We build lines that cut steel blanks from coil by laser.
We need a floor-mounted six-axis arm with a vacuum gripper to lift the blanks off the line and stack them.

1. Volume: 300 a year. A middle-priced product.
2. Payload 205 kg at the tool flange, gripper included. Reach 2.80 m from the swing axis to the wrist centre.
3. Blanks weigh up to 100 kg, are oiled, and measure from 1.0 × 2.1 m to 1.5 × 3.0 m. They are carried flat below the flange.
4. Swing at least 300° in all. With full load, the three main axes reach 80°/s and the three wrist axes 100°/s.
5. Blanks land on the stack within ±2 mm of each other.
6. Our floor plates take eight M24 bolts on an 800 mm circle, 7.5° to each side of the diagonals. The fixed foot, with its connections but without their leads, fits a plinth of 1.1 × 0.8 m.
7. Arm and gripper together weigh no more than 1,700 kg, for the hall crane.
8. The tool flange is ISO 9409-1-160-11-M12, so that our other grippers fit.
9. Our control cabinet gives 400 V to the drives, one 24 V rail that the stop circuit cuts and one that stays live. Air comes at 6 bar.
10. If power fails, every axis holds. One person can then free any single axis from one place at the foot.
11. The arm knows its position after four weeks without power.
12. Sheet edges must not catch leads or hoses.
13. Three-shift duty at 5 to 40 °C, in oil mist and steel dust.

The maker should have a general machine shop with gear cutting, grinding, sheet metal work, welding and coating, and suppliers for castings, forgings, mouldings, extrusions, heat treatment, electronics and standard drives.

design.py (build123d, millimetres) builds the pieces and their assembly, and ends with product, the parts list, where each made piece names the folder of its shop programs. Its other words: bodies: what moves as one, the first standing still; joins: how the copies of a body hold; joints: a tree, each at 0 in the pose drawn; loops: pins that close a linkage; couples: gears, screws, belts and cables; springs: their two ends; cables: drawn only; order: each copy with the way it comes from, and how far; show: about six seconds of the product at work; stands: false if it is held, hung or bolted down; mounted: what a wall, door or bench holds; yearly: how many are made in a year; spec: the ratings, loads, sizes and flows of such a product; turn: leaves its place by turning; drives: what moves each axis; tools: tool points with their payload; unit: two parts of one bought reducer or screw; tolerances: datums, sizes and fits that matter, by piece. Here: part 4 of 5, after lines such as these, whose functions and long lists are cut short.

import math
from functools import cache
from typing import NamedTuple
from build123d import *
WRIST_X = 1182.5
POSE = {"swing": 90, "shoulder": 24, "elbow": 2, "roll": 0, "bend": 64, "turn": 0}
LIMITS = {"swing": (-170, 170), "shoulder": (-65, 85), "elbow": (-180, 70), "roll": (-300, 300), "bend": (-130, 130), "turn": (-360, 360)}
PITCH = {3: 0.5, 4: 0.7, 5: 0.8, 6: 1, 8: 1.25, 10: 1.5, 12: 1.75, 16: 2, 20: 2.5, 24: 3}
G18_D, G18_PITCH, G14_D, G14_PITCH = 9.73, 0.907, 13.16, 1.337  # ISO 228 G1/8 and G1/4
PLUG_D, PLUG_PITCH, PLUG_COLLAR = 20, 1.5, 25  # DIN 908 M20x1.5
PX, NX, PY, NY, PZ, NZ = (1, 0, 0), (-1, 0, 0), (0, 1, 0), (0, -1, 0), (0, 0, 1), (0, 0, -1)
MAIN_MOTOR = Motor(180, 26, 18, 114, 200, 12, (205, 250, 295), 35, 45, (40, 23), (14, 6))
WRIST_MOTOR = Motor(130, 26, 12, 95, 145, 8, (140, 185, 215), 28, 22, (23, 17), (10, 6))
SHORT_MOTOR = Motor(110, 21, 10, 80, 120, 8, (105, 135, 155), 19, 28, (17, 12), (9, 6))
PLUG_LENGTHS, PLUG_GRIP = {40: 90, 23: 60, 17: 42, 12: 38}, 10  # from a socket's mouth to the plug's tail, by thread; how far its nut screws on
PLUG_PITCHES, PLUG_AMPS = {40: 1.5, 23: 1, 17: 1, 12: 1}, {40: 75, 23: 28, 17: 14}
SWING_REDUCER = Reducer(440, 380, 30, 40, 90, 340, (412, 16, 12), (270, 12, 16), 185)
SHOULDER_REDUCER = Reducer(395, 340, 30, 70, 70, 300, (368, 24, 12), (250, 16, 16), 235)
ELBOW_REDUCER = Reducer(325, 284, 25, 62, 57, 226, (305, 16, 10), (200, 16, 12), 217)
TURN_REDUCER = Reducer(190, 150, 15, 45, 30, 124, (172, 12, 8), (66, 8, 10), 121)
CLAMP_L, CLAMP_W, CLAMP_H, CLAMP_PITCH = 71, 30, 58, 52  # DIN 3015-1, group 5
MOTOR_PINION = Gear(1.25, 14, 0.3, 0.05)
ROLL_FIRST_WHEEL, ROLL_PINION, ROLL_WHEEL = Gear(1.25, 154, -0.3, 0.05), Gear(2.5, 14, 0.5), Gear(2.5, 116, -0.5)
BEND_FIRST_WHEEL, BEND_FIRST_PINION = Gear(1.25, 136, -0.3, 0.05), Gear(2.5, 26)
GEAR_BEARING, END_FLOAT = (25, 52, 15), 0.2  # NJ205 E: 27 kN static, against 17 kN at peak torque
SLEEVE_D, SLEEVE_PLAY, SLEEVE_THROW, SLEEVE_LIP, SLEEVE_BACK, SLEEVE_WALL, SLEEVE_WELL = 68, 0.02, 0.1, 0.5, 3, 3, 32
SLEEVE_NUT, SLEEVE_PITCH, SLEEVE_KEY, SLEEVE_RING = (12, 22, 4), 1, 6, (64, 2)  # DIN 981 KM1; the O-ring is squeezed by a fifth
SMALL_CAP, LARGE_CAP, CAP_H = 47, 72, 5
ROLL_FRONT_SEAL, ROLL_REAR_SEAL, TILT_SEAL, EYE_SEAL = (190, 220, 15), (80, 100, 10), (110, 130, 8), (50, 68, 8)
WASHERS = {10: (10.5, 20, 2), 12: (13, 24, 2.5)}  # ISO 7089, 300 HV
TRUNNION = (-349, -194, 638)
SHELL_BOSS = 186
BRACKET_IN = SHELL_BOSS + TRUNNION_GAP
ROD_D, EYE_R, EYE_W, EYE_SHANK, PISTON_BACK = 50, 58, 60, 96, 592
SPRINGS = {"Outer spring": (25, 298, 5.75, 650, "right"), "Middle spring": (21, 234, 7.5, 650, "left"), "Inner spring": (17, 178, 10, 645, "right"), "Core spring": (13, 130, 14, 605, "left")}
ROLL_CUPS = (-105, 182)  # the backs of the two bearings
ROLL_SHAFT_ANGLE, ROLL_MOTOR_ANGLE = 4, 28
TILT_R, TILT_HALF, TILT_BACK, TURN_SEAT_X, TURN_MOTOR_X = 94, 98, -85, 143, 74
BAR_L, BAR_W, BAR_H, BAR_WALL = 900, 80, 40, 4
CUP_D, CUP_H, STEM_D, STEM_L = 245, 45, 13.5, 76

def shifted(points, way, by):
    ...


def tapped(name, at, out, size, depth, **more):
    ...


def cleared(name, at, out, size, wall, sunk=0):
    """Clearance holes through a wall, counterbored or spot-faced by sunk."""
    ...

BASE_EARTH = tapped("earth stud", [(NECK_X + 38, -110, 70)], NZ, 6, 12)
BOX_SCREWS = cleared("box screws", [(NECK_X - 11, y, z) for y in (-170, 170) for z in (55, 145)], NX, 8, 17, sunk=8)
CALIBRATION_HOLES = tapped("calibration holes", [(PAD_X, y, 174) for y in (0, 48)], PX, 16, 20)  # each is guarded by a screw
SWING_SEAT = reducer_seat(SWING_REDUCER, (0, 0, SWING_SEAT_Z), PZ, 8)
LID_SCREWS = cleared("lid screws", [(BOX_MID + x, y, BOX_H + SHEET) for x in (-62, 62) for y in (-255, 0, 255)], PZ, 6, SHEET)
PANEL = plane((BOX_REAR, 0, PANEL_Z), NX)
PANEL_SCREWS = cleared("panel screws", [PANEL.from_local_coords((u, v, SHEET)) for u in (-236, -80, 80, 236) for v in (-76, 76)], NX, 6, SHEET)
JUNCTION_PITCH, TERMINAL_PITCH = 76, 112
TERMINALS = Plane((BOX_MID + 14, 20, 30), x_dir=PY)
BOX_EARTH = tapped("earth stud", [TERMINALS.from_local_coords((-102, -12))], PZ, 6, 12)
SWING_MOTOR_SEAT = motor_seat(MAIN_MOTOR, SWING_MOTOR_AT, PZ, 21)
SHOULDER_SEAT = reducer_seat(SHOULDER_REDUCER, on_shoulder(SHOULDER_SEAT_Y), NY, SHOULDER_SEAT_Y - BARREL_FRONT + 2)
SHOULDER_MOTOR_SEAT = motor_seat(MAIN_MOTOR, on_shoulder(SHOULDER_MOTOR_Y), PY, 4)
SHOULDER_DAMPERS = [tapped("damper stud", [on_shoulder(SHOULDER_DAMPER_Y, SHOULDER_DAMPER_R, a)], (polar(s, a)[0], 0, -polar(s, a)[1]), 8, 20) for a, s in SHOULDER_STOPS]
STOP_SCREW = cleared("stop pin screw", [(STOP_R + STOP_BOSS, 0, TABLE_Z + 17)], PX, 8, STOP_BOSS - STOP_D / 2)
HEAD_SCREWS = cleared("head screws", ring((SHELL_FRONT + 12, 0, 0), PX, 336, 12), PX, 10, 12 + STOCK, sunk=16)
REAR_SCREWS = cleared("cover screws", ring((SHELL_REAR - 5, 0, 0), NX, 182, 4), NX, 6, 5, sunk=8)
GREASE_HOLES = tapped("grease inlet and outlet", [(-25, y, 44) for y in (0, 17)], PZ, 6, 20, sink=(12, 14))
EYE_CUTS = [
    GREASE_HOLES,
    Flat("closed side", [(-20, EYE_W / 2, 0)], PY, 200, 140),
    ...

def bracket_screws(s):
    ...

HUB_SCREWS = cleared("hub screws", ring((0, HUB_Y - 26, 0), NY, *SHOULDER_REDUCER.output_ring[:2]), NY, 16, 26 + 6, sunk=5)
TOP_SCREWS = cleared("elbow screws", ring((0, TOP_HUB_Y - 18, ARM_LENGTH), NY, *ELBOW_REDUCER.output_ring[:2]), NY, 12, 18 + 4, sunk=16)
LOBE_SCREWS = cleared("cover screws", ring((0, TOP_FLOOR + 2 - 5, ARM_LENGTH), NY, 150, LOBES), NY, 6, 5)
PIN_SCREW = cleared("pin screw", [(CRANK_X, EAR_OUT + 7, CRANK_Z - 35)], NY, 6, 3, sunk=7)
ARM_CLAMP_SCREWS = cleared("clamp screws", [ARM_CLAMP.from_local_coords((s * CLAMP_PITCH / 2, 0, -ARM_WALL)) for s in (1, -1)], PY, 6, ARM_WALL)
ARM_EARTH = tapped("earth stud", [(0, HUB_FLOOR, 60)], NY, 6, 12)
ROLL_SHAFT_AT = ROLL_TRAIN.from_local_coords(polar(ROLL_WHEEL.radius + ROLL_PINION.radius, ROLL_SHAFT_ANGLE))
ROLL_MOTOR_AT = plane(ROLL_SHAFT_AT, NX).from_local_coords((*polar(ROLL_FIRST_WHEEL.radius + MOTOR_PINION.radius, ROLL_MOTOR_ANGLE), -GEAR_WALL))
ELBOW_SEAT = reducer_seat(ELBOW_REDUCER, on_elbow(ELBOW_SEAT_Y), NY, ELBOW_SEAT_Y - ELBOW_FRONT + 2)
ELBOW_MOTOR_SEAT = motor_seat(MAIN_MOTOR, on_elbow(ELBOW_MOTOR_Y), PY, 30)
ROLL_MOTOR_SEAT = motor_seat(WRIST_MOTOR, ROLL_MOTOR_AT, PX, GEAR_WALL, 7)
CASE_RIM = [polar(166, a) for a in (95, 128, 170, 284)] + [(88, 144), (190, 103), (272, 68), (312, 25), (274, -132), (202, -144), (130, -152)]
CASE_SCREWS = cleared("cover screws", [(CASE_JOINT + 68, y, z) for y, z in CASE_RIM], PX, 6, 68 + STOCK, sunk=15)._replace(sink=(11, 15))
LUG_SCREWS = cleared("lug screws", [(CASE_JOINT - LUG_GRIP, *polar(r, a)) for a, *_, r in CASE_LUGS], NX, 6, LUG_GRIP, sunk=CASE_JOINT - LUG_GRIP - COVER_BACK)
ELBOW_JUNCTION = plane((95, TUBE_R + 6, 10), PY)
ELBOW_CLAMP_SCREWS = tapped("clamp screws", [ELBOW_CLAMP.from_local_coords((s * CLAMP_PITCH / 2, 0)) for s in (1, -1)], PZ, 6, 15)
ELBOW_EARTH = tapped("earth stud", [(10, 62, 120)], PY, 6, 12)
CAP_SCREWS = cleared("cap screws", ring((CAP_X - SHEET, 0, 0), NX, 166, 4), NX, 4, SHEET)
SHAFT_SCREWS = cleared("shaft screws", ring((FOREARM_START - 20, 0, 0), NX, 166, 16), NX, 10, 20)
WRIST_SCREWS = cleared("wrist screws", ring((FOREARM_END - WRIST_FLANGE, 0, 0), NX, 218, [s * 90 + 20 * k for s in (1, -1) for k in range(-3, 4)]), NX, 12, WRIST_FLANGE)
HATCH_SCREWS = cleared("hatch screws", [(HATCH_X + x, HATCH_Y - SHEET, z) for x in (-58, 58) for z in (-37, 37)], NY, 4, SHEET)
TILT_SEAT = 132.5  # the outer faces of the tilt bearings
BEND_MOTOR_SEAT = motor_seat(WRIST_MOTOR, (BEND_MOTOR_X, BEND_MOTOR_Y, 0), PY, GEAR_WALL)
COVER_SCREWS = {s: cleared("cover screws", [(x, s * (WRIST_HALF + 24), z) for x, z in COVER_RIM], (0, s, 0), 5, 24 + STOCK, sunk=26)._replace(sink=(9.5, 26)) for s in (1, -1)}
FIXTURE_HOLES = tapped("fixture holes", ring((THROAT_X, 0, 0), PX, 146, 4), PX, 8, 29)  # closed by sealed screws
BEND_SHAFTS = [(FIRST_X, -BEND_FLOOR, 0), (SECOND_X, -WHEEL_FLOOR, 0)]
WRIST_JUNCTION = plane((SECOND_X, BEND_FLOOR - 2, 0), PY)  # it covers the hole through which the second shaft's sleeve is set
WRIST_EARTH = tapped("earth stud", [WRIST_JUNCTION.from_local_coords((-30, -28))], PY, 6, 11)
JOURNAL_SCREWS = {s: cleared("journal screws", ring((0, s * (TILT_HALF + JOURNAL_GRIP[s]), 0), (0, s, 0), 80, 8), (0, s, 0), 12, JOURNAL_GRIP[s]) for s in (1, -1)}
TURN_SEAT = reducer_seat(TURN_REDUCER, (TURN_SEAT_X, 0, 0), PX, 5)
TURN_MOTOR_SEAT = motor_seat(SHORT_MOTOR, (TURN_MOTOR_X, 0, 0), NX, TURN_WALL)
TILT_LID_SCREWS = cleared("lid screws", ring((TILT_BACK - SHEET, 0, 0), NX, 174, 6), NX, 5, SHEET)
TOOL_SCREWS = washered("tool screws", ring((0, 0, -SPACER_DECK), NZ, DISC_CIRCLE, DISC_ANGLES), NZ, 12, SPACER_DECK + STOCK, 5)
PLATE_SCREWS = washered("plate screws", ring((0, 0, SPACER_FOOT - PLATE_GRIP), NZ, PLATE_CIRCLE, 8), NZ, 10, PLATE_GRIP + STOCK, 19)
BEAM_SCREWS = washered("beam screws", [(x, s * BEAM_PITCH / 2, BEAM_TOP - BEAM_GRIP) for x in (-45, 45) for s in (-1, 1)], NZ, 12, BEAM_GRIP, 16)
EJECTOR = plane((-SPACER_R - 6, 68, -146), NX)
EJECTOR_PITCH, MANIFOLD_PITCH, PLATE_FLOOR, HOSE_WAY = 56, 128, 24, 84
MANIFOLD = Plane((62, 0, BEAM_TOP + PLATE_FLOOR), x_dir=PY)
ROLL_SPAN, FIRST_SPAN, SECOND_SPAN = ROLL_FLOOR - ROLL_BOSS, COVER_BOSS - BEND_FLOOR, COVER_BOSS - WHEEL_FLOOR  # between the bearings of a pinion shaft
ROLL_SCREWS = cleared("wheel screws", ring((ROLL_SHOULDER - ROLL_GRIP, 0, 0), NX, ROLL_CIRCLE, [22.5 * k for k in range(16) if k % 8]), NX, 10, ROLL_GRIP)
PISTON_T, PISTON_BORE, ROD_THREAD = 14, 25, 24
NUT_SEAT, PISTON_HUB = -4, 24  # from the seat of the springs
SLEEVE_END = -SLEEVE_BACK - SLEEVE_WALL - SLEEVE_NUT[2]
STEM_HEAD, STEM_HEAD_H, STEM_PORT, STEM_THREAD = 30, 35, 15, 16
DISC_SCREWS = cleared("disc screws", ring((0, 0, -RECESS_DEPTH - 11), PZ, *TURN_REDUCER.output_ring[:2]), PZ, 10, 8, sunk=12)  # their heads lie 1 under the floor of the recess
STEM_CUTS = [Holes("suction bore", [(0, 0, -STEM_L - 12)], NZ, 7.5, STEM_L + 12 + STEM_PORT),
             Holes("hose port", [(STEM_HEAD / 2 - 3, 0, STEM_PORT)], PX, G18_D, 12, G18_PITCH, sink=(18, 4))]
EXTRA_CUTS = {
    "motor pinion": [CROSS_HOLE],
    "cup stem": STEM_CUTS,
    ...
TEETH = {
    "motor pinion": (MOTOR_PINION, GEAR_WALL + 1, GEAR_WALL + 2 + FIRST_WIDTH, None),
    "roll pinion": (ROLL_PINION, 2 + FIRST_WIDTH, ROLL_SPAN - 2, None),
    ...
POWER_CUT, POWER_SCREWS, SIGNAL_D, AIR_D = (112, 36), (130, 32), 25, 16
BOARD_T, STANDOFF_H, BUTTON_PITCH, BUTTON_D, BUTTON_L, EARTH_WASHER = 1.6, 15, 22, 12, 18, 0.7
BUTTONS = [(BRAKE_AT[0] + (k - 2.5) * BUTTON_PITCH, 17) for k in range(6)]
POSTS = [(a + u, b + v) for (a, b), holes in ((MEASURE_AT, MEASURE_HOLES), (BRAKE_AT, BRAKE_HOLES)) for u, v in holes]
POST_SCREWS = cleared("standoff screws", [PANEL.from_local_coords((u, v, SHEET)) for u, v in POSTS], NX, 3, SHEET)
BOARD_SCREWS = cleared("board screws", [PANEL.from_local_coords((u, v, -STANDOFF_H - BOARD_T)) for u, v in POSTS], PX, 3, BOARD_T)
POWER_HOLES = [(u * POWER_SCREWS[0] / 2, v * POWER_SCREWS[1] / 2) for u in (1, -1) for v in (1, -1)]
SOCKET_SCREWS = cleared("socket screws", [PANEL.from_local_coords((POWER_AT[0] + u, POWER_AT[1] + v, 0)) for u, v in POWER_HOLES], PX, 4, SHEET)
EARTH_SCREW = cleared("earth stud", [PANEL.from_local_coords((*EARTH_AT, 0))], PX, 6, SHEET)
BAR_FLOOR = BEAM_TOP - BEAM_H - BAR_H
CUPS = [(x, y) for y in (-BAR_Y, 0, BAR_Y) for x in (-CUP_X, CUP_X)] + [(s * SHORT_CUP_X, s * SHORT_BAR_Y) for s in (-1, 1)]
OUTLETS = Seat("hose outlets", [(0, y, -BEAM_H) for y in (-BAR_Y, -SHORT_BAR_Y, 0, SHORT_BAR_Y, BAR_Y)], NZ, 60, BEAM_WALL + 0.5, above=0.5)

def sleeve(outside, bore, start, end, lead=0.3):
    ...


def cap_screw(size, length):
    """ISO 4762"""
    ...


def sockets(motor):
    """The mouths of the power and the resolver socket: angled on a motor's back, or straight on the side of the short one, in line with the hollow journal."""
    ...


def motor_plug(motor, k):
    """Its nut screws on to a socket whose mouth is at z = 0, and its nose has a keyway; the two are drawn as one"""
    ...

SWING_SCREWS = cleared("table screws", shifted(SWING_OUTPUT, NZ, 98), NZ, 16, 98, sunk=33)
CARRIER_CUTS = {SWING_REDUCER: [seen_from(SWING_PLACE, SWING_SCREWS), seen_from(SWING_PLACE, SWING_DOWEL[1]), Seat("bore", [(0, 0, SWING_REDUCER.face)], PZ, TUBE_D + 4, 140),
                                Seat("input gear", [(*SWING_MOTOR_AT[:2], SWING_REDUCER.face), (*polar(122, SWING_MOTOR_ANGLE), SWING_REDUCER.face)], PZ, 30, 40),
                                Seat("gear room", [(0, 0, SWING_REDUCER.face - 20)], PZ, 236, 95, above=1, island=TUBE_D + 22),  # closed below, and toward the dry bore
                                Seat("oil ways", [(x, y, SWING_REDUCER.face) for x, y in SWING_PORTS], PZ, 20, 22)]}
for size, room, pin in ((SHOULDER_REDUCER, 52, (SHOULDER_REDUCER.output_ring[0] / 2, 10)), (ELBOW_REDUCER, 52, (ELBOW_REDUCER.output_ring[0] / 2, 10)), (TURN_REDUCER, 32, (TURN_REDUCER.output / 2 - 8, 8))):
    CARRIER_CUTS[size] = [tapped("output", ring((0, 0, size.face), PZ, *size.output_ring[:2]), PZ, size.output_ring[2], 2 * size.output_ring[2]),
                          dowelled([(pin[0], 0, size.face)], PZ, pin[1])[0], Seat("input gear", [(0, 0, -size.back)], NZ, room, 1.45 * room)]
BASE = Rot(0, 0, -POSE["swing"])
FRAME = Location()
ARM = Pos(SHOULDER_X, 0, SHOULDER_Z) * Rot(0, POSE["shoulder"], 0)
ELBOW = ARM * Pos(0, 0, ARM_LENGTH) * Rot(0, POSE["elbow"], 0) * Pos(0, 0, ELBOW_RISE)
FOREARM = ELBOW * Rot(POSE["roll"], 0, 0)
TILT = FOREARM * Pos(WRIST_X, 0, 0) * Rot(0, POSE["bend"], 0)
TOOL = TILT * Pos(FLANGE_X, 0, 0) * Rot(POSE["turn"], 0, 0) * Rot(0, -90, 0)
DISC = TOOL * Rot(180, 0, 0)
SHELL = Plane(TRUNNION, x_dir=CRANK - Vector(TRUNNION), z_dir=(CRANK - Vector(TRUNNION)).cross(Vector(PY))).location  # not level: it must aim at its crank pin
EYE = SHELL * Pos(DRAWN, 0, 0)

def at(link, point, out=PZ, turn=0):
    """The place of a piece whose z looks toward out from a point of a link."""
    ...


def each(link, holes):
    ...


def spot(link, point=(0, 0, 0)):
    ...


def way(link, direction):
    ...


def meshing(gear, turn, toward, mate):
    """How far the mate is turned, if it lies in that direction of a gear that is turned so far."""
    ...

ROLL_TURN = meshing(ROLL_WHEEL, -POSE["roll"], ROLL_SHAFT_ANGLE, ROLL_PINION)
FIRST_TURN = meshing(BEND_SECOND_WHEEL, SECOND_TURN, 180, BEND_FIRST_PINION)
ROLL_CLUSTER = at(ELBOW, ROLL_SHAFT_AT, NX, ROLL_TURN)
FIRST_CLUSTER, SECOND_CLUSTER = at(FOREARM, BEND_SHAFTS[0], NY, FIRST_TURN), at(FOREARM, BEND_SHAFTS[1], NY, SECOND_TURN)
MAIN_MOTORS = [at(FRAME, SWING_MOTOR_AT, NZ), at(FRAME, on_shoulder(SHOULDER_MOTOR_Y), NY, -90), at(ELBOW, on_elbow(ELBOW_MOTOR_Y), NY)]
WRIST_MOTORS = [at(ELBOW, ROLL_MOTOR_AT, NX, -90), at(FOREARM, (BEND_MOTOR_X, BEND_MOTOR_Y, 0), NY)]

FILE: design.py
WRIST_ROTORS = [at(ELBOW, ROLL_MOTOR_AT, NX, meshing(ROLL_FIRST_WHEEL, ROLL_TURN, ROLL_MOTOR_ANGLE, MOTOR_PINION)),
                WRIST_MOTORS[1] * Rot(0, 0, meshing(BEND_FIRST_WHEEL, FIRST_TURN, 180, MOTOR_PINION))]
TURN_MOTOR = at(TILT, (TURN_MOTOR_X, 0, 0), PX)
PINION_SHAFTS = [(at(ELBOW, ROLL_SHAFT_AT, NX, 180), ROLL_SPAN), (at(FOREARM, BEND_SHAFTS[0], NY), FIRST_SPAN), (at(FOREARM, BEND_SHAFTS[1], NY), SECOND_SPAN)]  # x toward the driven wheel
GEAR_BEARINGS = [shaft * Pos(0, 0, z) for shaft, span in PINION_SHAFTS for z in (-GEAR_BEARING[2], span)]
SLEEVE_BORES = [place * Pos(0, 0, END_FLOAT * (k % 2)) for k, place in enumerate(GEAR_BEARINGS)]
INNER_RINGS = [place * Pos(0, 0, GEAR_BEARING[2] * (k % 2)) * Rot(0, 180 * (k % 2), 0) for k, place in enumerate(GEAR_BEARINGS)]  # their ribs lie toward the gears
SLEEVES = [place * Pos(0, SLEEVE_THROW, GEAR_BEARING[2] * (k % 2)) * Rot(0, 180 * (k % 2), 0) for k, place in enumerate(SLEEVE_BORES)]
SLEEVE_NUTS = [at(place, (0, 0, -SLEEVE_BACK - SLEEVE_WALL), NZ) for place in SLEEVES]
MOTORS = {"Main": (MAIN_MOTOR, MAIN_MOTORS), "Wrist": (WRIST_MOTOR, WRIST_MOTORS), "Short": (SHORT_MOTOR, [TURN_MOTOR])}
ROLL_BEARINGS = [at(ELBOW, (ROLL_CUPS[0], 0, 0), NX), at(ELBOW, (ROLL_CUPS[1], 0, 0), PX)]
TILT_BEARINGS = [at(FOREARM, (WRIST_X, s * TILT_SEAT, 0), (0, -s, 0)) for s in (-1, 1)]
PIVOT = Pos(TRUNNION)
TRUNNION_BEARINGS = [at(PIVOT, (0, s * BRACKET_IN, 0), (0, s, 0)) for s in (-1, 1)]
TRUNNION_PINS = [at(SHELL, (0, s * SHELL_BOSS, 0), (0, s, 0)) for s in (-1, 1)]
ON_PANEL = BASE * PANEL.location

JUNCTIONS = [ELBOW * ELBOW_JUNCTION.location, FOREARM * WRIST_JUNCTION.location]
STEMS = [at(TOOL, (x, y, BAR_FLOOR + BAR_WALL), PZ, 180 * (x > 0)) for x, y in CUPS]


def over(threads, grip):
    """The seats of the screws that go through so much metal into these threads."""
    return threads._replace(at=shifted(threads.at, threads.out, grip))


def lugs(pitch, high):
    return cleared("lugs", [(s * pitch / 2, 0, high) for s in (1, -1)], PZ, 5, high)


# name: size, length, body, link, seats; class 12.9 on reducers, flanges, wheels and brackets, and 10.9 with captive washers in the gripper
# All but the earth screws are set in thread locker, as are the rod eye, the cups and the fittings; it is not listed as a join
SCREWS = {
    "Box screw": (8, 25, "base", BASE, BOX_SCREWS),
    "Lid screw": (6, 12, "base", BASE, LID_SCREWS),
    "Panel screw": (6, 12, "base", BASE, PANEL_SCREWS),
    "Standoff screw": (3, 8, "base", BASE, POST_SCREWS),
    "Board screw": (3, 8, "base", BASE, BOARD_SCREWS),
    "Socket screw": (4, 10, "base", BASE, SOCKET_SCREWS),
    "Earth screw": (6, 20, "base", BASE, EARTH_SCREW),
    "Box earth screw": (6, 10, "base", BASE, over(BOX_EARTH, EARTH_WASHER)),
    "Base earth screw": (6, 10, "base", BASE, over(BASE_EARTH, EARTH_WASHER)),
    "Terminal block screw": (5, 12, "base", BASE * TERMINALS.location, lugs(TERMINAL_PITCH, 4)),
    "Calibration screw": (16, 16, "base", BASE, CALIBRATION_HOLES),
    "Swing case screw": (12, 50, "base", BASE, over(SWING_SEAT[2], SWING_REDUCER.flange)),
    "Table screw": (16, 120, "frame", FRAME, SWING_SCREWS),
    "Stop screw": (8, 25, "frame", FRAME, STOP_SCREW),
    "Swing drive screw": (12, 35, "frame", FRAME, over(SWING_MOTOR_SEAT[2], MAIN_MOTOR.flange)),
    "Shoulder drive screw": (12, 35, "frame", FRAME, over(SHOULDER_MOTOR_SEAT[2], MAIN_MOTOR.flange)),
    "Shoulder case screw": (12, 50, "frame", FRAME, over(SHOULDER_SEAT[2], SHOULDER_REDUCER.flange)),
    "Right bracket screw": (16, 45, "frame", PIVOT, bracket_screws(-1)),
    "Left bracket screw": (16, 45, "frame", PIVOT, bracket_screws(1)),
    "Head screw": (10, 30, "balancer", SHELL, HEAD_SCREWS),
    "Rear cover screw": (6, 12, "balancer", SHELL, REAR_SCREWS),
    "Grease screw": (6, 8, "rod", EYE, GREASE_HOLES),
    "Shoulder hub screw": (16, 50, "lower arm", ARM, HUB_SCREWS),
    "Elbow hub screw": (12, 40, "lower arm", ARM, TOP_SCREWS),
    "Hub cover screw": (6, 16, "lower arm", ARM, LOBE_SCREWS),
    "Arm clamp screw": (6, 60, "lower arm", ARM, ARM_CLAMP_SCREWS),
    "Arm earth screw": (6, 10, "lower arm", ARM, over(ARM_EARTH, EARTH_WASHER)),
    "Pin screw": (6, 10, "lower arm", ARM, PIN_SCREW),
    "Elbow case screw": (10, 40, "elbow housing", ELBOW, over(ELBOW_SEAT[2], ELBOW_REDUCER.flange)),
    "Elbow drive screw": (12, 35, "elbow housing", ELBOW, over(ELBOW_MOTOR_SEAT[2], MAIN_MOTOR.flange)),
    "Roll drive screw": (8, 22, "elbow housing", ELBOW, over(ROLL_MOTOR_SEAT[2], WRIST_MOTOR.flange)),
    "Gear cover screw": (6, 80, "elbow housing", ELBOW, CASE_SCREWS),
    "Lug screw": (6, 60, "elbow housing", ELBOW, LUG_SCREWS),
    "Elbow clamp screw": (6, 70, "elbow housing", ELBOW, over(ELBOW_CLAMP_SCREWS, CLAMP_H)),
    "Elbow earth screw": (6, 10, "elbow housing", ELBOW, over(ELBOW_EARTH, EARTH_WASHER)),
    "Cap screw": (4, 10, "elbow housing", ELBOW, CAP_SCREWS),
    "Elbow junction screw": (5, 12, "elbow housing", JUNCTIONS[0], lugs(JUNCTION_PITCH, 4)),
    "Shaft screw": (10, 35, "forearm", FOREARM, SHAFT_SCREWS),
    "Roll wheel screw": (10, 60, "forearm", FOREARM, ROLL_SCREWS),
    "Throat screw": (8, 20, "forearm", FOREARM, FIXTURE_HOLES),
    "Wrist screw": (12, 45, "forearm", FOREARM, WRIST_SCREWS),
    "Hatch screw": (4, 10, "forearm", FOREARM, HATCH_SCREWS),
    "Right cover screw": (5, 35, "forearm", FOREARM, COVER_SCREWS[-1]),
    "Left cover screw": (5, 35, "forearm", FOREARM, COVER_SCREWS[1]),
    "Bend drive screw": (8, 22, "forearm", FOREARM, over(BEND_MOTOR_SEAT[2], WRIST_MOTOR.flange)),
    "Wrist junction screw": (5, 12, "forearm", JUNCTIONS[1], lugs(JUNCTION_PITCH, 4)),
    "Wrist earth screw": (6, 10, "forearm", FOREARM, over(WRIST_EARTH, EARTH_WASHER)),
    "Bend wheel screw": (12, 65, "tilt housing", TILT, JOURNAL_SCREWS[-1]),
    "Journal screw": (12, 55, "tilt housing", TILT, JOURNAL_SCREWS[1]),
    "Turn case screw": (8, 30, "tilt housing", TILT, over(TURN_SEAT[2], TURN_REDUCER.flange)),
    "Turn drive screw": (8, 20, "tilt housing", TILT, over(TURN_MOTOR_SEAT[2], SHORT_MOTOR.flange)),
    "Tilt lid screw": (5, 12, "tilt housing", TILT, TILT_LID_SCREWS),
    "Disc screw": (10, 25, "tool", DISC, DISC_SCREWS),
    "Tool screw": (12, 45, "tool", TOOL, over(TOOL_SCREWS, WASHERS[12][2])),
    "Plate screw": (10, 70, "tool", TOOL, over(PLATE_SCREWS, WASHERS[10][2])),
    "Beam screw": (12, 65, "tool", TOOL, over(BEAM_SCREWS, WASHERS[12][2])),
    "Ejector screw": (5, 45, "tool", TOOL * EJECTOR.location, lugs(EJECTOR_PITCH, 35)),
    "Manifold screw": (5, 12, "tool", TOOL * MANIFOLD.location, lugs(MANIFOLD_PITCH, 4)),
}


def screws(name):
    size, length, _, link, seats = SCREWS[name]
    return [place * cap_screw(size, length) for place in each(link, seats)]


def washers(name):
    size, _, _, link, seats = SCREWS[name]
    bore, outside, thickness = WASHERS[size]
    washer = sleeve(outside, bore, 0, thickness, 9)
    return [place * Pos(0, 0, -thickness) * washer for place in each(link, seats)]


def motor_plugs(size, k):
    motor, places = MOTORS[size]
    return [place * sockets(motor)[k].location * motor_plug(motor, k) for place in places]


# ================================================================ the product's lists
def some(name, *numbers):
    return [f"{name}-{n}" for n in numbers or [1]]


def every(name, count=0):
    return some(name, *range(1, (count or len(SCREWS[name][4].at)) + 1))


def ones(*names):
    return [f"{name}-1" for name in names]


def rings(name, *numbers):
    return some(name + " outer ring", *numbers) + some(name + " inner ring", *numbers)


def seated(*numbers):
    return [copy for name in ("Eccentric sleeve", "Sleeve O-ring", "Sleeve nut", "Pinion bearing outer ring") for copy in some(name, *numbers)]


def stator(size, n):
    return [f"{size} motor {part}-{n}" for part in ("stator", "brake", "resolver")]


def plugs(size, n):
    return [f"{size} {kind} plug-{n}" for kind in ("power", "resolver")]


def plugged(size, n):
    return stator(size, n) + plugs(size, n)


def thread(d, pitch, start, end, male=True):
    return {"male": male, "d": d, "pitch": pitch, "from": [0, 0, start], "to": [0, 0, end]}


def threads_of(cuts):
    return [{"male": False, "d": h.d, "pitch": h.pitch, "from": list(Vector(p)), "to": list(Vector(p) - Vector(h.out) * h.depth)} for h in cuts if getattr(h, "pitch", 0) for p in h.at]


IRON, ALLOY, STEEL, SHAFT_STEEL, GEAR_STEEL = "ductile iron", "aluminium A356", "mild steel S235", "alloy steel 42CrMo4", "case-hardening steel 16MnCr5"
WHITE, SLATE, GRAPHITE, YELLOW = "#e6e6e8 paint", "#232936 paint", "#26282d paint", "#dcae0c paint"
ROD_END = PISTON_BACK - EYE_SHANK
OUTER_THREADS = {
    "piston rod": [thread(ROD_THREAD, PITCH[ROD_THREAD], NUT_SEAT - 26, NUT_SEAT - 1), thread(ROD_THREAD, PITCH[ROD_THREAD], ROD_END + 30, ROD_END + 6)],
    "eccentric sleeve": [thread(SLEEVE_NUT[0], SLEEVE_PITCH, SLEEVE_END, -SLEEVE_BACK - 2.5)],
    "cup stem": [thread(G14_D, G14_PITCH, -STEM_L - 12, -STEM_L - 3), thread(STEM_THREAD, PITCH[STEM_THREAD], -26, -3.5)],
}
# Gear covers, lids, motors, reducers and the flanges of shaft and journals are bedded in flange sealant, which is not drawn
MADE = [
    (IRON, SLATE, ["Base"]),
    (ALLOY, SLATE, ["Connector box"]),
    (IRON, WHITE, ["Frame", "Right bracket", "Left bracket", "Balancer shell", "Balancer head", "Rod eye", "Lower arm", "Elbow housing", "Forearm", "Wrist housing"]),
    (IRON, GRAPHITE, ["Tilt housing"]),
    (ALLOY, WHITE, ["Gear cover", "Wrist gear cover", "Wrist cable cover"]),
    (ALLOY, GRAPHITE, ["Tool spacer", "Round plate"]),
    (STEEL, SLATE, ["Box lid", "Connector panel"]),
    (STEEL, WHITE, ["Hub cover", "Well cap", "Forearm hatch", "Rear cover", "Trunnion cap"]),
    (STEEL, GRAPHITE, ["Tilt lid"]),
    (STEEL, YELLOW, ["Main beam", "Crossbar", "Short bar", "Beam sleeve"]),
    (STEEL, "zinc steel", ["Eye cover"]),
    ("free-cutting steel 11SMnPb30", "blackened steel", ["Cup stem"]),
    ("acetal (POM)", "white plastic", ["Cable tube"]),
    ("steel C45", "steel", ["Tilt journal", "Eccentric sleeve"]),
    (SHAFT_STEEL, "steel", ["Stop pin", "Trunnion pin", "Piston", "Piston rod", "Crank pin", "Eye spacer", "Roll shaft", "Tool disc"]),
    (GEAR_STEEL, "ground steel", [name.capitalize() for name in TEETH]),
    ("spring steel", "blackened steel", list(SPRINGS)),
    ("FR4", "green", ["Measurement board", "Brake release board"]),
]
PIECES = {name: {"folder": name.lower().replace(" ", "_"), "material": material, "finish": finish} for material, finish, names in MADE for name in names}
for piece_name, its_threads in (*OUTER_THREADS.items(), ("rod eye", threads_of(EYE_CUTS))):
    PIECES[piece_name.capitalize()]["threads"] = its_threads
PIECES["Cup stem"]["threads"] = OUTER_THREADS["cup stem"] + threads_of(STEM_CUTS)
PIECES |= {name: {"bought": f"ISO4762 M{size}x{length}", "finish": "blackened steel" if body in ("base", "tool") else "zinc steel"} for name, (size, length, body, *_) in SCREWS.items()}


def unit(name, bought, finish, parts, material="steel"):
    """A bought unit, and the grams of its parts."""
    PIECES.update({f"{name} {part}".strip(): {"bought": bought, "material": material, "finish": finish, "grams": grams} for part, grams in parts.items()})


# Their windings give 1.5, 1.9 and 1.3 N m an ampere, so at the top speed of its axis none makes more than 320 V
for unit_name, rating, finish, weights in (("Main", "7.5 kW, 42 N m at stall, 55 N m for a move at 3600 rpm, 100 N m peak", WHITE, (17200, 7200, 4000, 1300)),
                                           ("Wrist", "4 kW, 15 N m at stall, 32 N m peak to 2700 rpm", WHITE, (7800, 2900, 1800, 500)),
                                           ("Short", "2 kW, 6.5 N m at stall, 16 N m peak to 3900 rpm", "black paint", (4200, 1400, 1000, 400))):
    servo_size = MOTORS[unit_name][0]
    unit(unit_name + " motor", f"AC servo motor 400 V {rating}, flange {servo_size.side}, with 24 V spring brake, resolver and PTC thermal protector", finish, dict(zip(("stator", "rotor", "brake", "resolver"), weights)))
    PIECES[f"{unit_name} motor {'stator' if servo_size is SHORT_MOTOR else 'resolver'}"]["threads"] = [
        {"male": True, "d": d, "pitch": PLUG_PITCHES[d], "from": list(mouth.origin), "to": list(mouth.offset(-PLUG_GRIP).origin)} for mouth, d in zip(sockets(servo_size), servo_size.sockets)]
    power, signal = servo_size.sockets
    for kind, d, poles in (("power", power, f"600 V {PLUG_AMPS[power]} A, three phases, earth and brake"), ("resolver", signal, "8 poles, resolver and PTC")):
        unit(f"{unit_name} {kind} plug", f"circular connector M{d}, {poles}, keyed and shielded", "nickel", {"": d * d // 4}, "zinc")
        PIECES[f"{unit_name} {kind} plug"]["threads"] = [thread(d, PLUG_PITCHES[d], -PLUG_GRIP, 0, False)]
for unit_name, reducer, rating, weights in (("Swing", SWING_REDUCER, "hollow and closed, RV-320C class, 3136 N m", (37000, 42000, 600)), ("Shoulder", SHOULDER_REDUCER, "RV-700N class, 7000 N m", (34000, 67400, 600)),
                                            ("Elbow", ELBOW_REDUCER, "RV-500N class, 4900 N m", (20600, 36000, 600)), ("Turn", TURN_REDUCER, "RV-80N class, 784 N m", (4000, 5200, 150))):
    unit(unit_name + " reducer", f"cycloidal reducer {reducer.ratio} to 1, {rating}, with main bearings and seals", "blackened steel" if reducer is TURN_REDUCER else "grey steel", dict(zip(("case", "carrier", "input gear"), weights)))
    PIECES[unit_name + " reducer carrier"]["threads"] = threads_of(CARRIER_CUTS[reducer])
unit("Pinion bearing", "cylindrical roller bearing NJ205 E, 25 x 52 x 15", "ground steel", {"outer ring": 100, "inner ring": 40})
unit("Tilt bearing", "greased angular contact ball bearing 71922 AC, 110 x 150 x 20", "ground steel", {"outer ring": 380, "inner ring": 480})
unit("Roll bearing", "taper roller bearing 32024, 120 x 180 x 38", "ground steel", {"outer ring": 1100, "inner ring": 2200})
unit("Eye bearing", "spherical roller bearing 22208, 40 x 80 x 23", "ground steel", {"outer ring": 220, "inner ring": 310})
unit("Trunnion bearing", "sealed needle bearing NA4908, 40 x 62 x 22", "ground steel", {"outer ring": 110, "inner ring": 140})
for unit_name, sizes, grams in (("Roll front seal", ROLL_FRONT_SEAL, 260), ("Roll rear seal", ROLL_REAR_SEAL, 62), ("Tilt seal", TILT_SEAL, 85), ("Eye seal", EYE_SEAL, 25)):
    unit(unit_name, "rotary shaft seal {} x {} x {}, nbr".format(*sizes), "black rubber", {"": grams}, "rubber")
unit("Eye O-ring", "ORING 85x3", "black rubber", {"": 2}, "rubber")
unit("Sleeve O-ring", "ORING {}x{}".format(*SLEEVE_RING), "black rubber", {"": 0.8}, "rubber")
unit("Sleeve nut", "slotted lock nut DIN981 KM1, M12x1", "steel", {"": 7})
unit("Small nut cap", f"press-in sealing cap {SMALL_CAP} x {CAP_H}, nbr", "#e6e6e8 rubber", {"": 3}, "rubber")
unit("Large nut cap", f"press-in sealing cap {LARGE_CAP} x {CAP_H}, nbr", "#e6e6e8 rubber", {"": 6}, "rubber")
unit("Pinion pin", "slotted spring pin ISO 8752 5 x 24, heavy duty, 17.54 kN", "oiled spring steel", {"": 2.193}, "spring steel")
unit("Rod bush", "wrapped composite bush 50 x 55 x 40", "tin-plated steel", {"": 124})
unit("Piston nut", "self-locking hexagon nut DIN985 M24, class 10", "zinc steel", {"": 100})
unit("Wheel key", "parallel key DIN6885 A 8 x 7 x 14, steel C45", "steel", {"": 5})
unit("Second wheel key", "parallel key DIN6885 A 12 x 8 x 18, steel C45", "steel", {"": 12})
unit("Roll shim", "shim ring DIN988 120 x 150 x 2", "steel", {"": 99})
unit("Tilt shim", "precision shim ring 110 x 120 x 0.5", "steel", {"": 7})
unit("Thrust washer", "steel-backed composite thrust washer 48 x 74 x 2", "tin-plated steel", {"": 38})
unit("Circlip", "shaft circlip DIN 471 40 x 1.75", "blackened steel", {"": 6}, "spring steel")
PIECES["Circlip"]["flexible"] = True
unit("Grease nipple", "grease nipple DIN71412 A M6", "zinc steel", {"": 3})
unit("Brake button", "sealed panel push button 12 mm, momentary, flush, 24 V 2 A", "stainless steel", {"body": 7, "cap": 1}, "stainless steel")
unit("Button nut", "hex lock nut M12x0.75, 14 across flats, 3 high", "nickel", {"": 1.5}, "brass")
unit("Oil plug", "screw plug DIN908 M20x1.5 with captive seal, steel, hexagon socket 10", "zinc steel", {"": 42})
unit("Damper", "rubber buffer 40 x 30 M8, one stud", "black rubber", {"": 65}, "rubber")
unit("Suction cup", "vacuum suction cup 245 mm, flat, nitrile on aluminium, with G1/4 female bush, 1900 N", "#2b2b2b rubber", {"": 1700}, "aluminium")
unit("Hose fitting", "push-in pneumatic fitting G1/8, 8 mm tube, straight, with flow check, 10 bar", "black plastic", {"": 16}, "brass")
unit("Ejector", "compact vacuum ejector 24 V 3 W, 6 bar, with suction valve, blow-off valve, check valve, filter and vacuum switch", GRAPHITE, {"": 450}, "aluminium")
unit("Manifold", "push-in manifold, one 10 mm and eight 8 mm tubes", "black plastic", {"": 110}, "PBT")
unit("Harness junction", "hinged harness junction, with cable grips", "black plastic", {"": 90}, "PA6")  # a bundle's sleeve ends in it, and its leads run on unbroken to their plugs; drawn solid
unit("Terminal block", "covered terminal block with keyed plugs, 600 V 76 A, and a screened part for signals", "black plastic", {"": 420}, "PA6")
unit("Arm clamp", "cable clamp DIN3015 group 5, 32 mm, smooth bore, upper half tapped M6", "aluminium", {"": 190}, "aluminium")
unit("Elbow clamp", "cable clamp DIN3015 group 5, 32 mm, smooth bore", "aluminium", {"": 190}, "aluminium")
unit("Tube grommet", "split cable grommet 80 x 25, nbr, for five cables", "black rubber", {"": 130}, "rubber")
unit("Journal grommet", "split cable grommet 44 x 25, nbr, for two cables", "black rubber", {"": 42}, "rubber")
unit("Hose bush", "open grommet for an 84 mm hole, nbr", "black rubber", {"": 24}, "rubber")
unit("Hose grommet", "open grommet for a 60 mm hole, nbr", "black rubber", {"": 8}, "rubber")
unit("Well grommet", "split cable grommet 38 x 25, nbr, for a 24 mm cable", "black rubber", {"": 22}, "rubber")
unit("Duct grommet", "split cable entry grommet 140 x 80, nbr, for six cables", "black rubber", {"": 260}, "rubber")
unit("Earth washer", "toothed lock washer DIN6798 A 6.4", "zinc steel", {"": 0.4})
unit("Power socket", "heavy-duty modular panel connector size 24B, 600 V, nine poles of 70 A, nine of 25 A and earth, keyed", "grey paint", {"": 420}, "aluminium")
unit("Signal socket", "circular panel connector M25, 19 poles, 24 V 8 A, keyed", "nickel", {"": 70}, "brass")
unit("Air coupling", "bulkhead push-in coupling M16x1.5, 10 mm tube, 10 bar", "nickel", {"": 40}, "brass")
unit("Gland", "cable gland M20x1.5 with clamp, 8 to 13 mm", "nickel", {"": 45}, "brass")
unit("Socket nut", "hex lock nut M25x1.5, 30 across flats, 3.5 high", "nickel", {"": 8}, "brass")
unit("Coupling nut", "hex lock nut M16x1.5, 19 across flats, 2.8 high", "nickel", {"": 3}, "brass")
unit("Standoff", "hexagon standoff M3 x 15, tapped through", "brass", {"": 2.6}, "brass")
PIECES |= {"Stem nut": {"bought": "ISO7040 M16", "finish": "blackened steel"}, "Earth nut": {"bought": "ISO4032 M6"},
           "Dowel": {"bought": "ISO2338 10x24"}, "Small dowel": {"bought": "ISO2338 8x20"}, "Bracket dowel": {"bought": "ISO2338 12x28"}, "Tool dowel": {"bought": "ISO2338 12x28"},
           **{name + " washer": {"bought": f"ISO7089 M{SCREWS[name + ' screw'][0]}", "finish": "blackened steel"} for name in ("Tool", "Plate", "Beam")}}
for piece_name, its_threads in {
        "Piston nut": [thread(ROD_THREAD, PITCH[ROD_THREAD], 0, 19, False)], "Grease nipple": [thread(6, PITCH[6], 0, -5.5)], "Oil plug": [thread(PLUG_D, PLUG_PITCH, 0, -12)],
        "Sleeve nut": [thread(SLEEVE_NUT[0], SLEEVE_PITCH, 0, SLEEVE_NUT[2], False)], "Brake button body": [thread(BUTTON_D, 0.75, 0, -12)], "Button nut": [thread(BUTTON_D, 0.75, 0, 3, False)],
        "Damper": [thread(8, PITCH[8], 0, -16)], "Suction cup": [thread(G14_D, G14_PITCH, 0, -15, False)], "Hose fitting": [thread(G18_D, G18_PITCH, 0, -6)],
        "Signal socket": [thread(SIGNAL_D, 1.5, 0, -14)], "Air coupling": [thread(AIR_D, 1.5, 0, -14)], "Gland": [thread(PLUG_D, PLUG_PITCH, 0, -10)],
        "Socket nut": [thread(SIGNAL_D, 1.5, 0, 3.5, False)], "Coupling nut": [thread(AIR_D, 1.5, 0, 2.8, False)], "Standoff": [thread(3, PITCH[3], 0, STANDOFF_H, False)],
        "Arm clamp": threads_of([tapped("upper half", [(s * CLAMP_PITCH / 2, 0, CLAMP_H / 2) for s in (1, -1)], NZ, 6, CLAMP_H / 2)]),
        "Power socket": threads_of([tapped("flange", [(u, v, 0) for u, v in POWER_HOLES], NZ, 4, 8)])}.items():
    PIECES[piece_name]["threads"] = its_threads

WELDED = every("Crossbar", 3) + every("Short bar", 2) + every("Beam sleeve", len(BEAM_SCREWS.at))
BODIES = {
    "base": [],
    "frame": [*ones("Frame", "Swing reducer carrier", "Cable tube", "Tube grommet", "Stop pin", "Shoulder reducer case", "Right bracket", "Left bracket", "Dowel"), *plugged("Main", 1), *plugged("Main", 2),
              *some("Trunnion bearing outer ring", 1, 2), *some("Trunnion cap", 1, 2), *every("Bracket dowel", 4), *some("Damper", 1, 2), *some("Oil plug", 1, 2, 3, 4), *some("Grease nipple", 1, 2)],
    "lower arm": [*ones("Lower arm", "Shoulder reducer carrier", "Elbow reducer carrier", "Hub cover", "Arm clamp", "Crank pin", "Eye bearing inner ring"), *some("Eye spacer", 1, 2), *some("Damper", 3, 4), *some("Dowel", 2, 3),
                  "Earth washer-6"],
    "elbow housing": [*ones("Elbow housing", "Elbow reducer case", "Gear cover", "Well cap", "Well grommet", "Elbow clamp", "Roll front seal", "Roll rear seal"), *plugged("Main", 3), *plugged("Wrist", 1), "Harness junction-1", "Earth washer-2",
                      *some("Roll bearing outer ring", 1, 2), *seated(1, 2), "Small nut cap-1", *some("Oil plug", 5, 6, 7, 8), *some("Small dowel", 1, 2)],
    "forearm": [*ones("Forearm", "Roll shaft", "Roll wheel", "Roll shim", "Forearm hatch", "Wrist housing", "Wrist gear cover", "Wrist cable cover", "Gland"), *plugged("Wrist", 2), "Harness junction-2", "Earth washer-3",
                *some("Roll bearing inner ring", 1, 2), *seated(3, 4, 5, 6), "Small nut cap-2", "Large nut cap-1", *some("Tilt bearing outer ring", 1, 2), *some("Tilt seal", 1, 2),
                *some("Oil plug", 9, 10), *some("Damper", 5, 6), *some("Dowel", 4, 5, 10, 11), *some("Small dowel", 3, 4)],
    "tilt housing": [*ones("Tilt housing", "Bend wheel", "Tilt lid", "Turn reducer case", "Journal grommet"), *every("Tilt journal", 2), *plugged("Short", 1), *some("Tilt bearing inner ring", 1, 2), *every("Tilt shim", 2),
                     *some("Oil plug", 11, 12), *some("Dowel", 6, 7, 8, 9)],
    "tool": [*ones("Tool disc", "Turn reducer carrier", "Tool spacer", "Round plate", "Main beam", "Ejector", "Manifold", "Tool dowel", "Hose bush"), "Gland-2", *every("Hose grommet", len(OUTLETS.at)), *some("Small dowel", 5, 6, 7, 8), *WELDED,
             *every("Tool washer", len(TOOL_SCREWS.at)), *every("Plate washer", len(PLATE_SCREWS.at)), *every("Beam washer", len(BEAM_SCREWS.at)),
             *[copy for name in ("Cup stem", "Stem nut", "Suction cup", "Hose fitting") for copy in every(name, len(CUPS))]],
    "balancer": [*ones("Balancer shell", "Balancer head", "Rear cover", *SPRINGS), *some("Trunnion pin", 1, 2), *some("Trunnion bearing inner ring", 1, 2), *some("Rod bush", 1, 2),
                 *every("Thrust washer", 2), *every("Circlip", 2)],
    "rod": [*ones("Piston rod", "Piston", "Piston nut", "Rod eye", "Eye cover", "Eye O-ring", "Eye bearing outer ring"), *some("Eye seal", 1, 2)],
    "swing rotor": ["Main motor rotor-1", "Swing reducer input gear-1"],
    "shoulder rotor": ["Main motor rotor-2", "Shoulder reducer input gear-1"],
    "elbow rotor": ["Main motor rotor-3", "Elbow reducer input gear-1"],
    "roll rotor": ["Wrist motor rotor-1", "Motor pinion-1", "Pinion pin-1"],
    "bend rotor": ["Wrist motor rotor-2", "Motor pinion-2", "Pinion pin-2"],
    "turn rotor": ["Short motor rotor-1", "Turn reducer input gear-1"],
    "roll cluster": [*ones("Roll pinion", "Roll first wheel"), "Wheel key-1", *some("Pinion bearing inner ring", 1, 2)],
    "bend first cluster": [*ones("Bend first pinion", "Bend first wheel"), "Wheel key-2", *some("Pinion bearing inner ring", 3, 4)],
    "bend second cluster": [*ones("Bend second pinion", "Bend second wheel"), "Second wheel key-1", *some("Pinion bearing inner ring", 5, 6)],
}
for screw_name, screw in SCREWS.items():
    BODIES[screw[2]] += every(screw_name)


def hinge(name, on, moves, link, axis, point=(0, 0, 0)):
    joint = {"name": name, "type": "hinge", "on": on, "moves": moves, "at": spot(link, point), "axis": way(link, axis)}
    return joint | ({"range": [limit - POSE[name] for limit in LIMITS[name]]} if name in LIMITS else {})


def put(copies, link=None, toward=PZ, travel=60):
    return {"put": [copies] if isinstance(copies, str) else copies} | ({"from": way(link, toward), "travel": travel} if link is not None else {})


def fasten(*names):
    return [put(every(name), SCREWS[name][3], SCREWS[name][4].out, SCREWS[name][1] + 5) for name in names]


def one_by_one(name):
    return [fasten(name)[0] | {"put": [copy]} for copy in every(name)]


def aside(name, steps, link, toward, travel):
    """Builds a group on the bench, and puts it on."""
    return [{"group": name, "steps": steps}, put("@" + name, link, toward, travel)]


def drive_steps(axis, size, n, pinion, place, travel):
    pin = [put(f"Pinion pin-{n}", WRIST_ROTORS[n - 1], PX, 30)] if size == "Wrist" else []
    return [*aside(axis + " motor", [put([*stator(size, n), f"{size} motor rotor-{n}"]), put(pinion, place), *pin], place, NZ, travel), *fasten(axis.capitalize() + " drive screw"),
            *[put(plugs(size, n), place, PX, 15)] * (size != "Short")]


def reducer_steps(axis, pin, link, out, travel):
    """The dowel is pressed in on the bench, with an anvil under the carrier, so that no force goes through the reducer's bearings."""
    return [*aside(axis.lower() + " reducer", [put(ones(axis + " reducer carrier", axis + " reducer case")), put(pin, link, out)], link, out, travel), *fasten(axis + " case screw")]


def cluster_steps(name, pinion, wheel, key, place, side, bearings):
    """Wheel and inner rings are pressed onto a pinion shaft on the bench; then it slides into the rollers."""
    pressed = [put(f"Pinion bearing inner ring-{n}", place, end, 30) for n, end in zip(bearings, (NZ, PZ))]
    return aside(name, [put(pinion), put(key, place, PX, 10), put(wheel, place, side, 40), *pressed], place, PZ, 120)


def sleeves(*numbers):
    return [step for n in numbers for step in aside(f"sleeve {n}", [put(f"Eccentric sleeve-{n}"), put(f"Sleeve O-ring-{n}", SLEEVES[n - 1], NZ, 15)], SLEEVES[n - 1], PZ, 80)]


def set_backlash(*numbers):
    return [put(f"Sleeve nut-{n}", SLEEVE_NUTS[n - 1], PZ, 250) for n in numbers]


def with_washers(name):
    """Each screw comes with its washer captive on it."""
    _, length, _, link, seats = SCREWS[name + " screw"]
    return [step for n, place in enumerate(each(link, seats), 1)
            for step in aside(f"{name.lower()} screw {n}", [put(f"{name} screw-{n}"), put(f"{name} washer-{n}", place, NZ, length + 5)], place, PZ, length + 5)]


def outer_rings(*numbers):
    return [put(f"Pinion bearing outer ring-{n}", GEAR_BEARINGS[n - 1], PZ, 80) for n in numbers]


def earthing(n, name):
    return [put(f"Earth washer-{n}", SCREWS[name][3], SCREWS[name][4].out), *fasten(name)]


ORDER = [
    *aside("pedestal", [put("Base-1"), *earthing(5, "Base earth screw"), put(ones("Swing reducer case", "Swing reducer carrier"), FRAME, PZ, 150), *fasten("Swing case screw"), put("Dowel-1", FRAME),
                        *aside("frame", [put("Frame-1"), put("Cable tube-1", FRAME, NZ), put("Tube grommet-1", FRAME)], FRAME, PZ, 170), *fasten("Table screw")], None, PZ, 0),
    put("Stop pin-1", FRAME, NZ, 55), *fasten("Stop screw", "Calibration screw"), put(some("Oil plug", 3, 4), FRAME), put(some("Oil plug", 1, 2), FRAME, PY),
    *[put(f"Damper-{n}", FRAME, holes.out, 25) for n, holes in enumerate(SHOULDER_DAMPERS, 1)],
    *drive_steps("swing", "Main", 1, "Swing reducer input gear-1", MAIN_MOTORS[0], 120),
    *reducer_steps("Shoulder", "Dowel-2", FRAME, NY, 220),
    put("Lower arm-1", FRAME, NY, 100), *fasten("Shoulder hub screw"), put("Dowel-3", ARM, PY), put("Damper-3", ARM, PX, 25), put("Damper-4", ARM, NX, 25),
    put("Arm clamp-1") | {"path": [way(ARM, move) for move in ((0, -45, 0), (0, 0, -260), (0, -200, 0))]}, *fasten("Arm clamp screw"),  # the clamp is drawn in on the trunk
    *earthing(6, "Arm earth screw"),
    *drive_steps("shoulder", "Main", 2, "Shoulder reducer input gear-1", MAIN_MOTORS[1], 120),

    *aside("upper arm", [
        put("Elbow housing-1"), put(rings("Roll bearing", 2), ELBOW, PX, 90), put("Roll front seal-1", ELBOW, PX),
        *aside("forearm", [put("Forearm-1"), put("Dowel-4", FOREARM, NX), put("Roll shaft-1", FOREARM, NX), *fasten("Shaft screw")], ELBOW, PX, 520),
        put(rings("Roll bearing", 1), ELBOW, NX, 150), put("Roll shim-1", ELBOW, NX, 110), put(some("Dowel", 10, 11), ELBOW, NX, 110),
        *sleeves(1), *outer_rings(1), *cluster_steps("roll cluster", "Roll pinion-1", "Roll first wheel-1", "Wheel key-1", ROLL_CLUSTER, NZ, (1,)),
        put("Roll wheel-1", ELBOW, NX, 110), *fasten("Roll wheel screw"),
        put("Pinion bearing inner ring-2", ELBOW, NX),  # the roll wheel can't pass its rib, so it is warmed to 120 C and slid on now
        *outer_rings(2), put(some("Small dowel", 1, 2), ELBOW, NX),
        *aside("gear cover", [put("Gear cover-1"), *sleeves(2), put("Roll rear seal-1", ELBOW, PX), put("Well grommet-1", ELBOW, NZ), put(some("Oil plug", 7, 8), ELBOW, NX)], ELBOW, NX, 60),
        *[put(f"Gear cover screw-{n}", ELBOW, PX, 420 if z < -100 else 85) for n, (_, z) in enumerate(CASE_RIM, 1)], *fasten("Lug screw"), *set_backlash(1, 2), put("Small nut cap-1", ELBOW, NX),
        put(ones("Elbow reducer case", "Elbow reducer carrier"), ELBOW, NY, 140), *fasten("Elbow case screw"), put(some("Oil plug", 5, 6), ELBOW, PY),
        put("Harness junction-1", ELBOW, PY), *fasten("Elbow junction screw"), put("Elbow clamp-1", ELBOW), *fasten("Elbow clamp screw"),
        *earthing(2, "Elbow earth screw"),
        *drive_steps("elbow", "Main", 3, "Elbow reducer input gear-1", MAIN_MOTORS[2], 350),
        *drive_steps("roll", "Wrist", 1, "Motor pinion-1", WRIST_MOTORS[0], 50)], ARM, PY, 80),
    *fasten("Elbow hub screw"), put("Hub cover-1", ARM, NY, 140), *fasten("Hub cover screw"), put("Dowel-5", FOREARM, PX),
    *aside("wrist", [
        put("Wrist housing-1"), put(some("Damper", 5, 6), FOREARM, PX), *fasten("Throat screw"), *sleeves(3, 5), *outer_rings(3, 5),
        *[step for n, out in ((1, NY), (2, PY)) for step in (put(f"Tilt seal-{n}", FOREARM, out), put(rings("Tilt bearing", n), FOREARM, out))],
        *aside("tilt housing", [
            put("Tilt housing-1"), put("Oil plug-11", TILT), put("Oil plug-12", TILT, NZ), *reducer_steps("Turn", "Small dowel-5", TILT, PX, 60),
            *drive_steps("turn", "Short", 1, "Turn reducer input gear-1", TURN_MOTOR, 260), put("Tilt lid-1", TILT, NX), *fasten("Tilt lid screw"),
            put("Tool disc-1", TILT, PX), *fasten("Disc screw")], FOREARM, PX, 320),
        put(plugs("Short", 1), TILT, PY, 90),  # through the left bearing, with the journal threaded on their leads
        *aside("right journal", [put("Tilt journal-1"), put("Tilt shim-1", TILT, PY), put(some("Dowel", 6, 7), TILT, PY), put(some("Dowel", 8, 9), TILT, NY)], TILT, NY, 80),
        put("Bend wheel-1", TILT, NY), *aside("left journal", [put("Tilt journal-2"), put("Tilt shim-2", TILT, NY)], TILT, PY, 60), *fasten("Bend wheel screw", "Journal screw"), put("Journal grommet-1", TILT, PY),
        *cluster_steps("first cluster", "Bend first pinion-1", "Bend first wheel-1", "Wheel key-2", FIRST_CLUSTER, NZ, (3, 4)),
        *cluster_steps("second cluster", "Bend second pinion-1", "Bend second wheel-1", "Second wheel key-1", SECOND_CLUSTER, PZ, (5, 6)), *outer_rings(4, 6),
        *drive_steps("bend", "Wrist", 2, "Motor pinion-2", WRIST_MOTORS[1], 300),
        put(some("Small dowel", 3, 4), FOREARM, NY), *aside("wrist gear cover", [put("Wrist gear cover-1"), *sleeves(4, 6)], FOREARM, NY, 80),
        *fasten("Right cover screw"), *set_backlash(5, 6, 3, 4), put(["Small nut cap-2", "Large nut cap-1"], FOREARM, NY), put(some("Oil plug", 9, 10), FOREARM, NY),
        put("Harness junction-2", FOREARM, PY), *fasten("Wrist junction screw"), *earthing(3, "Wrist earth screw")], FOREARM, PX, 60),
    *one_by_one("Wrist screw"),
    *aside("balancer", [
        put("Balancer shell-1"), put("Trunnion pin-1", SHELL, NY), put("Trunnion pin-2", SHELL, PY), put("Thrust washer-1", SHELL, NY), put("Thrust washer-2", SHELL, PY),
        *aside("piston", [put("Piston rod-1"), put("Piston-1", SHELL, NX), put("Piston nut-1", SHELL, NX)], SHELL, PX, 520),
        *[put(copy, SHELL, PX, 520) for copy in ones(*SPRINGS)],
        *aside("head", [put("Balancer head-1"), put("Rod bush-1", SHELL, PX, 110), put("Rod bush-2", SHELL, PX)], SHELL, PX, 220), *fasten("Head screw"),  # closed in a press
        *aside("eye", [put("Rod eye-1"), put("Eye seal-2", EYE, PY), put(rings("Eye bearing"), EYE, NY),
                       *aside("eye cover", [put("Eye cover-1"), put("Eye O-ring-1", EYE, NY), put("Eye seal-1", EYE, NY)], EYE, NY, 40),
                       put("Eye spacer-1", EYE, NY), put("Eye spacer-2", EYE, PY), *fasten("Grease screw")], SHELL, PX, 50)], FRAME, (-1, 0, 0.4), 700),
    *[step for n, name, out in ((1, "Right", -1), (2, "Left", 1)) for step in (
        put(some("Bracket dowel", 2 * n - 1, 2 * n), FRAME, (0, out, 0), 20),
        *aside(name.lower() + " bracket", [put(name + " bracket-1"), put(rings("Trunnion bearing", n), FRAME, (0, -out, 0)), put(f"Grease nipple-{n}", FRAME)], FRAME, (0, out, 0), 50), *fasten(name + " bracket screw"),
        put(f"Circlip-{n}", FRAME, (0, out, 0)), put(f"Trunnion cap-{n}", FRAME, (0, out, 0)))],
    put("Crank pin-1", ARM, NY, 130), *fasten("Pin screw"),  # a jack in the shell's rear hole pushes the eye out to its pin
    put("Rear cover-1", SHELL, NX), *fasten("Rear cover screw"),
    *aside("box", [put("Connector box-1"), put("Duct grommet-1", BASE, PX)], BASE, NX, 60), *fasten("Box screw"),
    put("Terminal block-1", BASE, PZ, 200), *fasten("Terminal block screw"), *earthing(4, "Box earth screw"),
    *aside("panel", [put("Connector panel-1"), put(ones("Power socket", "Signal socket", "Air coupling"), ON_PANEL), *fasten("Socket screw", "Earth screw"), put("Earth washer-1", ON_PANEL), put("Earth nut-1", ON_PANEL),
                     *[put([f"Brake button body-{n}", f"Brake button cap-{n}"], ON_PANEL) for n, _ in enumerate(BUTTONS, 1)], put(every("Button nut", len(BUTTONS)), ON_PANEL, NZ),
                     put(ones("Socket nut", "Coupling nut"), ON_PANEL, NZ), put(every("Standoff", len(POSTS)), ON_PANEL, NZ), *fasten("Standoff screw"),
                     put(ones("Measurement board", "Brake release board"), ON_PANEL, NZ), *fasten("Board screw")], BASE, NX, 60),
    *fasten("Panel screw"), put("Box lid-1", BASE), *fasten("Lid screw"),
    put("Well cap-1", ELBOW, NX), *fasten("Cap screw"), put("Forearm hatch-1", FOREARM, NY), *fasten("Hatch screw"),  # once the harness is in
    put("Wrist cable cover-1", FOREARM, PY), *fasten("Left cover screw"), put("Gland-1", FOREARM, PY),
    put("Tool dowel-1", TOOL, NZ), put("Tool spacer-1", TOOL, NZ, 80), *with_washers("Tool"), put("Ejector-1", TOOL, NX), *fasten("Ejector screw"), put("Gland-2", TOOL, NX),
    *aside("round plate", [put("Round plate-1"), put("Small dowel-6", TOOL), put(some("Small dowel", 7, 8), TOOL, NZ), put("Manifold-1", TOOL), *fasten("Manifold screw")], TOOL, NZ, 60), *with_washers("Plate"),
    *aside("vacuum frame", [put("Main beam-1"), put(WELDED, TOOL, NZ),
                            put("Hose bush-1", TOOL), put(every("Hose grommet", len(OUTLETS.at))) | {"path": [way(TOOL, move) for move in ((0, 0, -12), (BAR_L / 2 + 50, 0, 0))]},  # once it is welded and coated
                            *[step for n, stem in enumerate(STEMS, 1) for step in aside(f"stem {n}", [put(f"Cup stem-{n}"), put(f"Hose fitting-{n}", stem, PX, 15)], TOOL, PZ, 130)],
                            put(every("Stem nut", len(CUPS)), TOOL, NZ, 100), put(every("Suction cup", len(CUPS)), TOOL, NZ)], TOOL, NZ, 60),
    *with_washers("Beam"),
]
# Bought seals, bushes, dowels and pins are drawn at their nominal size, without their oversize
PRESSED = [
    *[(f"Pinion bearing inner ring-{n}", f"{shaft}-1") for n, shaft in enumerate(2 * ["Roll pinion"] + 2 * ["Bend first pinion"] + 2 * ["Bend second pinion"], 1)],
    *zip(ones("Roll first wheel", "Bend first wheel", "Bend second wheel"), ones("Roll pinion", "Bend first pinion", "Bend second pinion")),
    *[pair for name in ("Motor pinion", "Pinion pin") for pair in zip(every(name, 2), every("Wrist motor rotor", 2))],
    *zip(ones(*(axis + " reducer input gear" for axis in ("Swing", "Shoulder", "Elbow", "Turn"))), every("Main motor rotor", 3) + some("Short motor rotor")),  # keyed, and held by a centre screw
    *zip(every("Trunnion cap", 2), ones("Right bracket", "Left bracket")), *zip(every("Eye seal", 2), ones("Eye cover", "Rod eye")),
    *[(copy, host) for name, host in (("Trunnion pin", "Balancer shell-1"), ("Rod bush", "Balancer head-1"), ("Tilt seal", "Wrist housing-1")) for copy in every(name, 2)],
    ("Eye cover-1", "Rod eye-1"), ("Roll front seal-1", "Elbow housing-1"), ("Roll rear seal-1", "Gear cover-1"), ("Tool dowel-1", "Tool disc-1"),
    *[(cup, "Elbow housing-1") for cup in every("Roll bearing outer ring", 2)], ("Cable tube-1", "Frame-1"), ("Tube grommet-1", "Cable tube-1"), ("Duct grommet-1", "Connector box-1"),
    *[(copy, host) for name, count, host in (("Bracket dowel", 4, "Frame-1"), ("Well grommet", 1, "Gear cover-1"), ("Hose bush", 1, "Main beam-1"), ("Hose grommet", len(OUTLETS.at), "Main beam-1"))
      for copy in every(name, count)],
    *zip(every("Dowel", 11), ones("Swing reducer carrier", "Shoulder reducer carrier", "Lower arm", "Forearm", "Forearm", *4 * ["Tilt journal"], *2 * ["Roll shaft"])),
    ("Small nut cap-1", "Gear cover-1"), ("Small nut cap-2", "Wrist gear cover-1"), ("Large nut cap-1", "Wrist gear cover-1"), ("Journal grommet-1", "Tilt journal-2"),
    *zip(every("Small dowel", 8), ones("Elbow housing", "Elbow housing", "Wrist housing", "Wrist housing", "Turn reducer carrier", *3 * ["Round plate"])),
]
# Where a dowel has no slot, its holes keep to a zone of this diameter, and are measured; the reducers are ordered so
POSITIONS = [*[(name, EXTRA_CUTS[name.lower()], 0.025) for name in ("Tilt journal", "Bend wheel")],
             *[(axis + " reducer carrier", CARRIER_CUTS[size], 0.1) for axis, size in (("Swing", SWING_REDUCER), ("Shoulder", SHOULDER_REDUCER), ("Elbow", ELBOW_REDUCER))]]
TOLERANCES = {name: {"features": [{"at": list(p), "position": zone} for cut in cuts if cut.name == "dowel holes" for p in shifted(cut.at, cut.out, -cut.d / 2)]} for name, cuts, zone in POSITIONS}
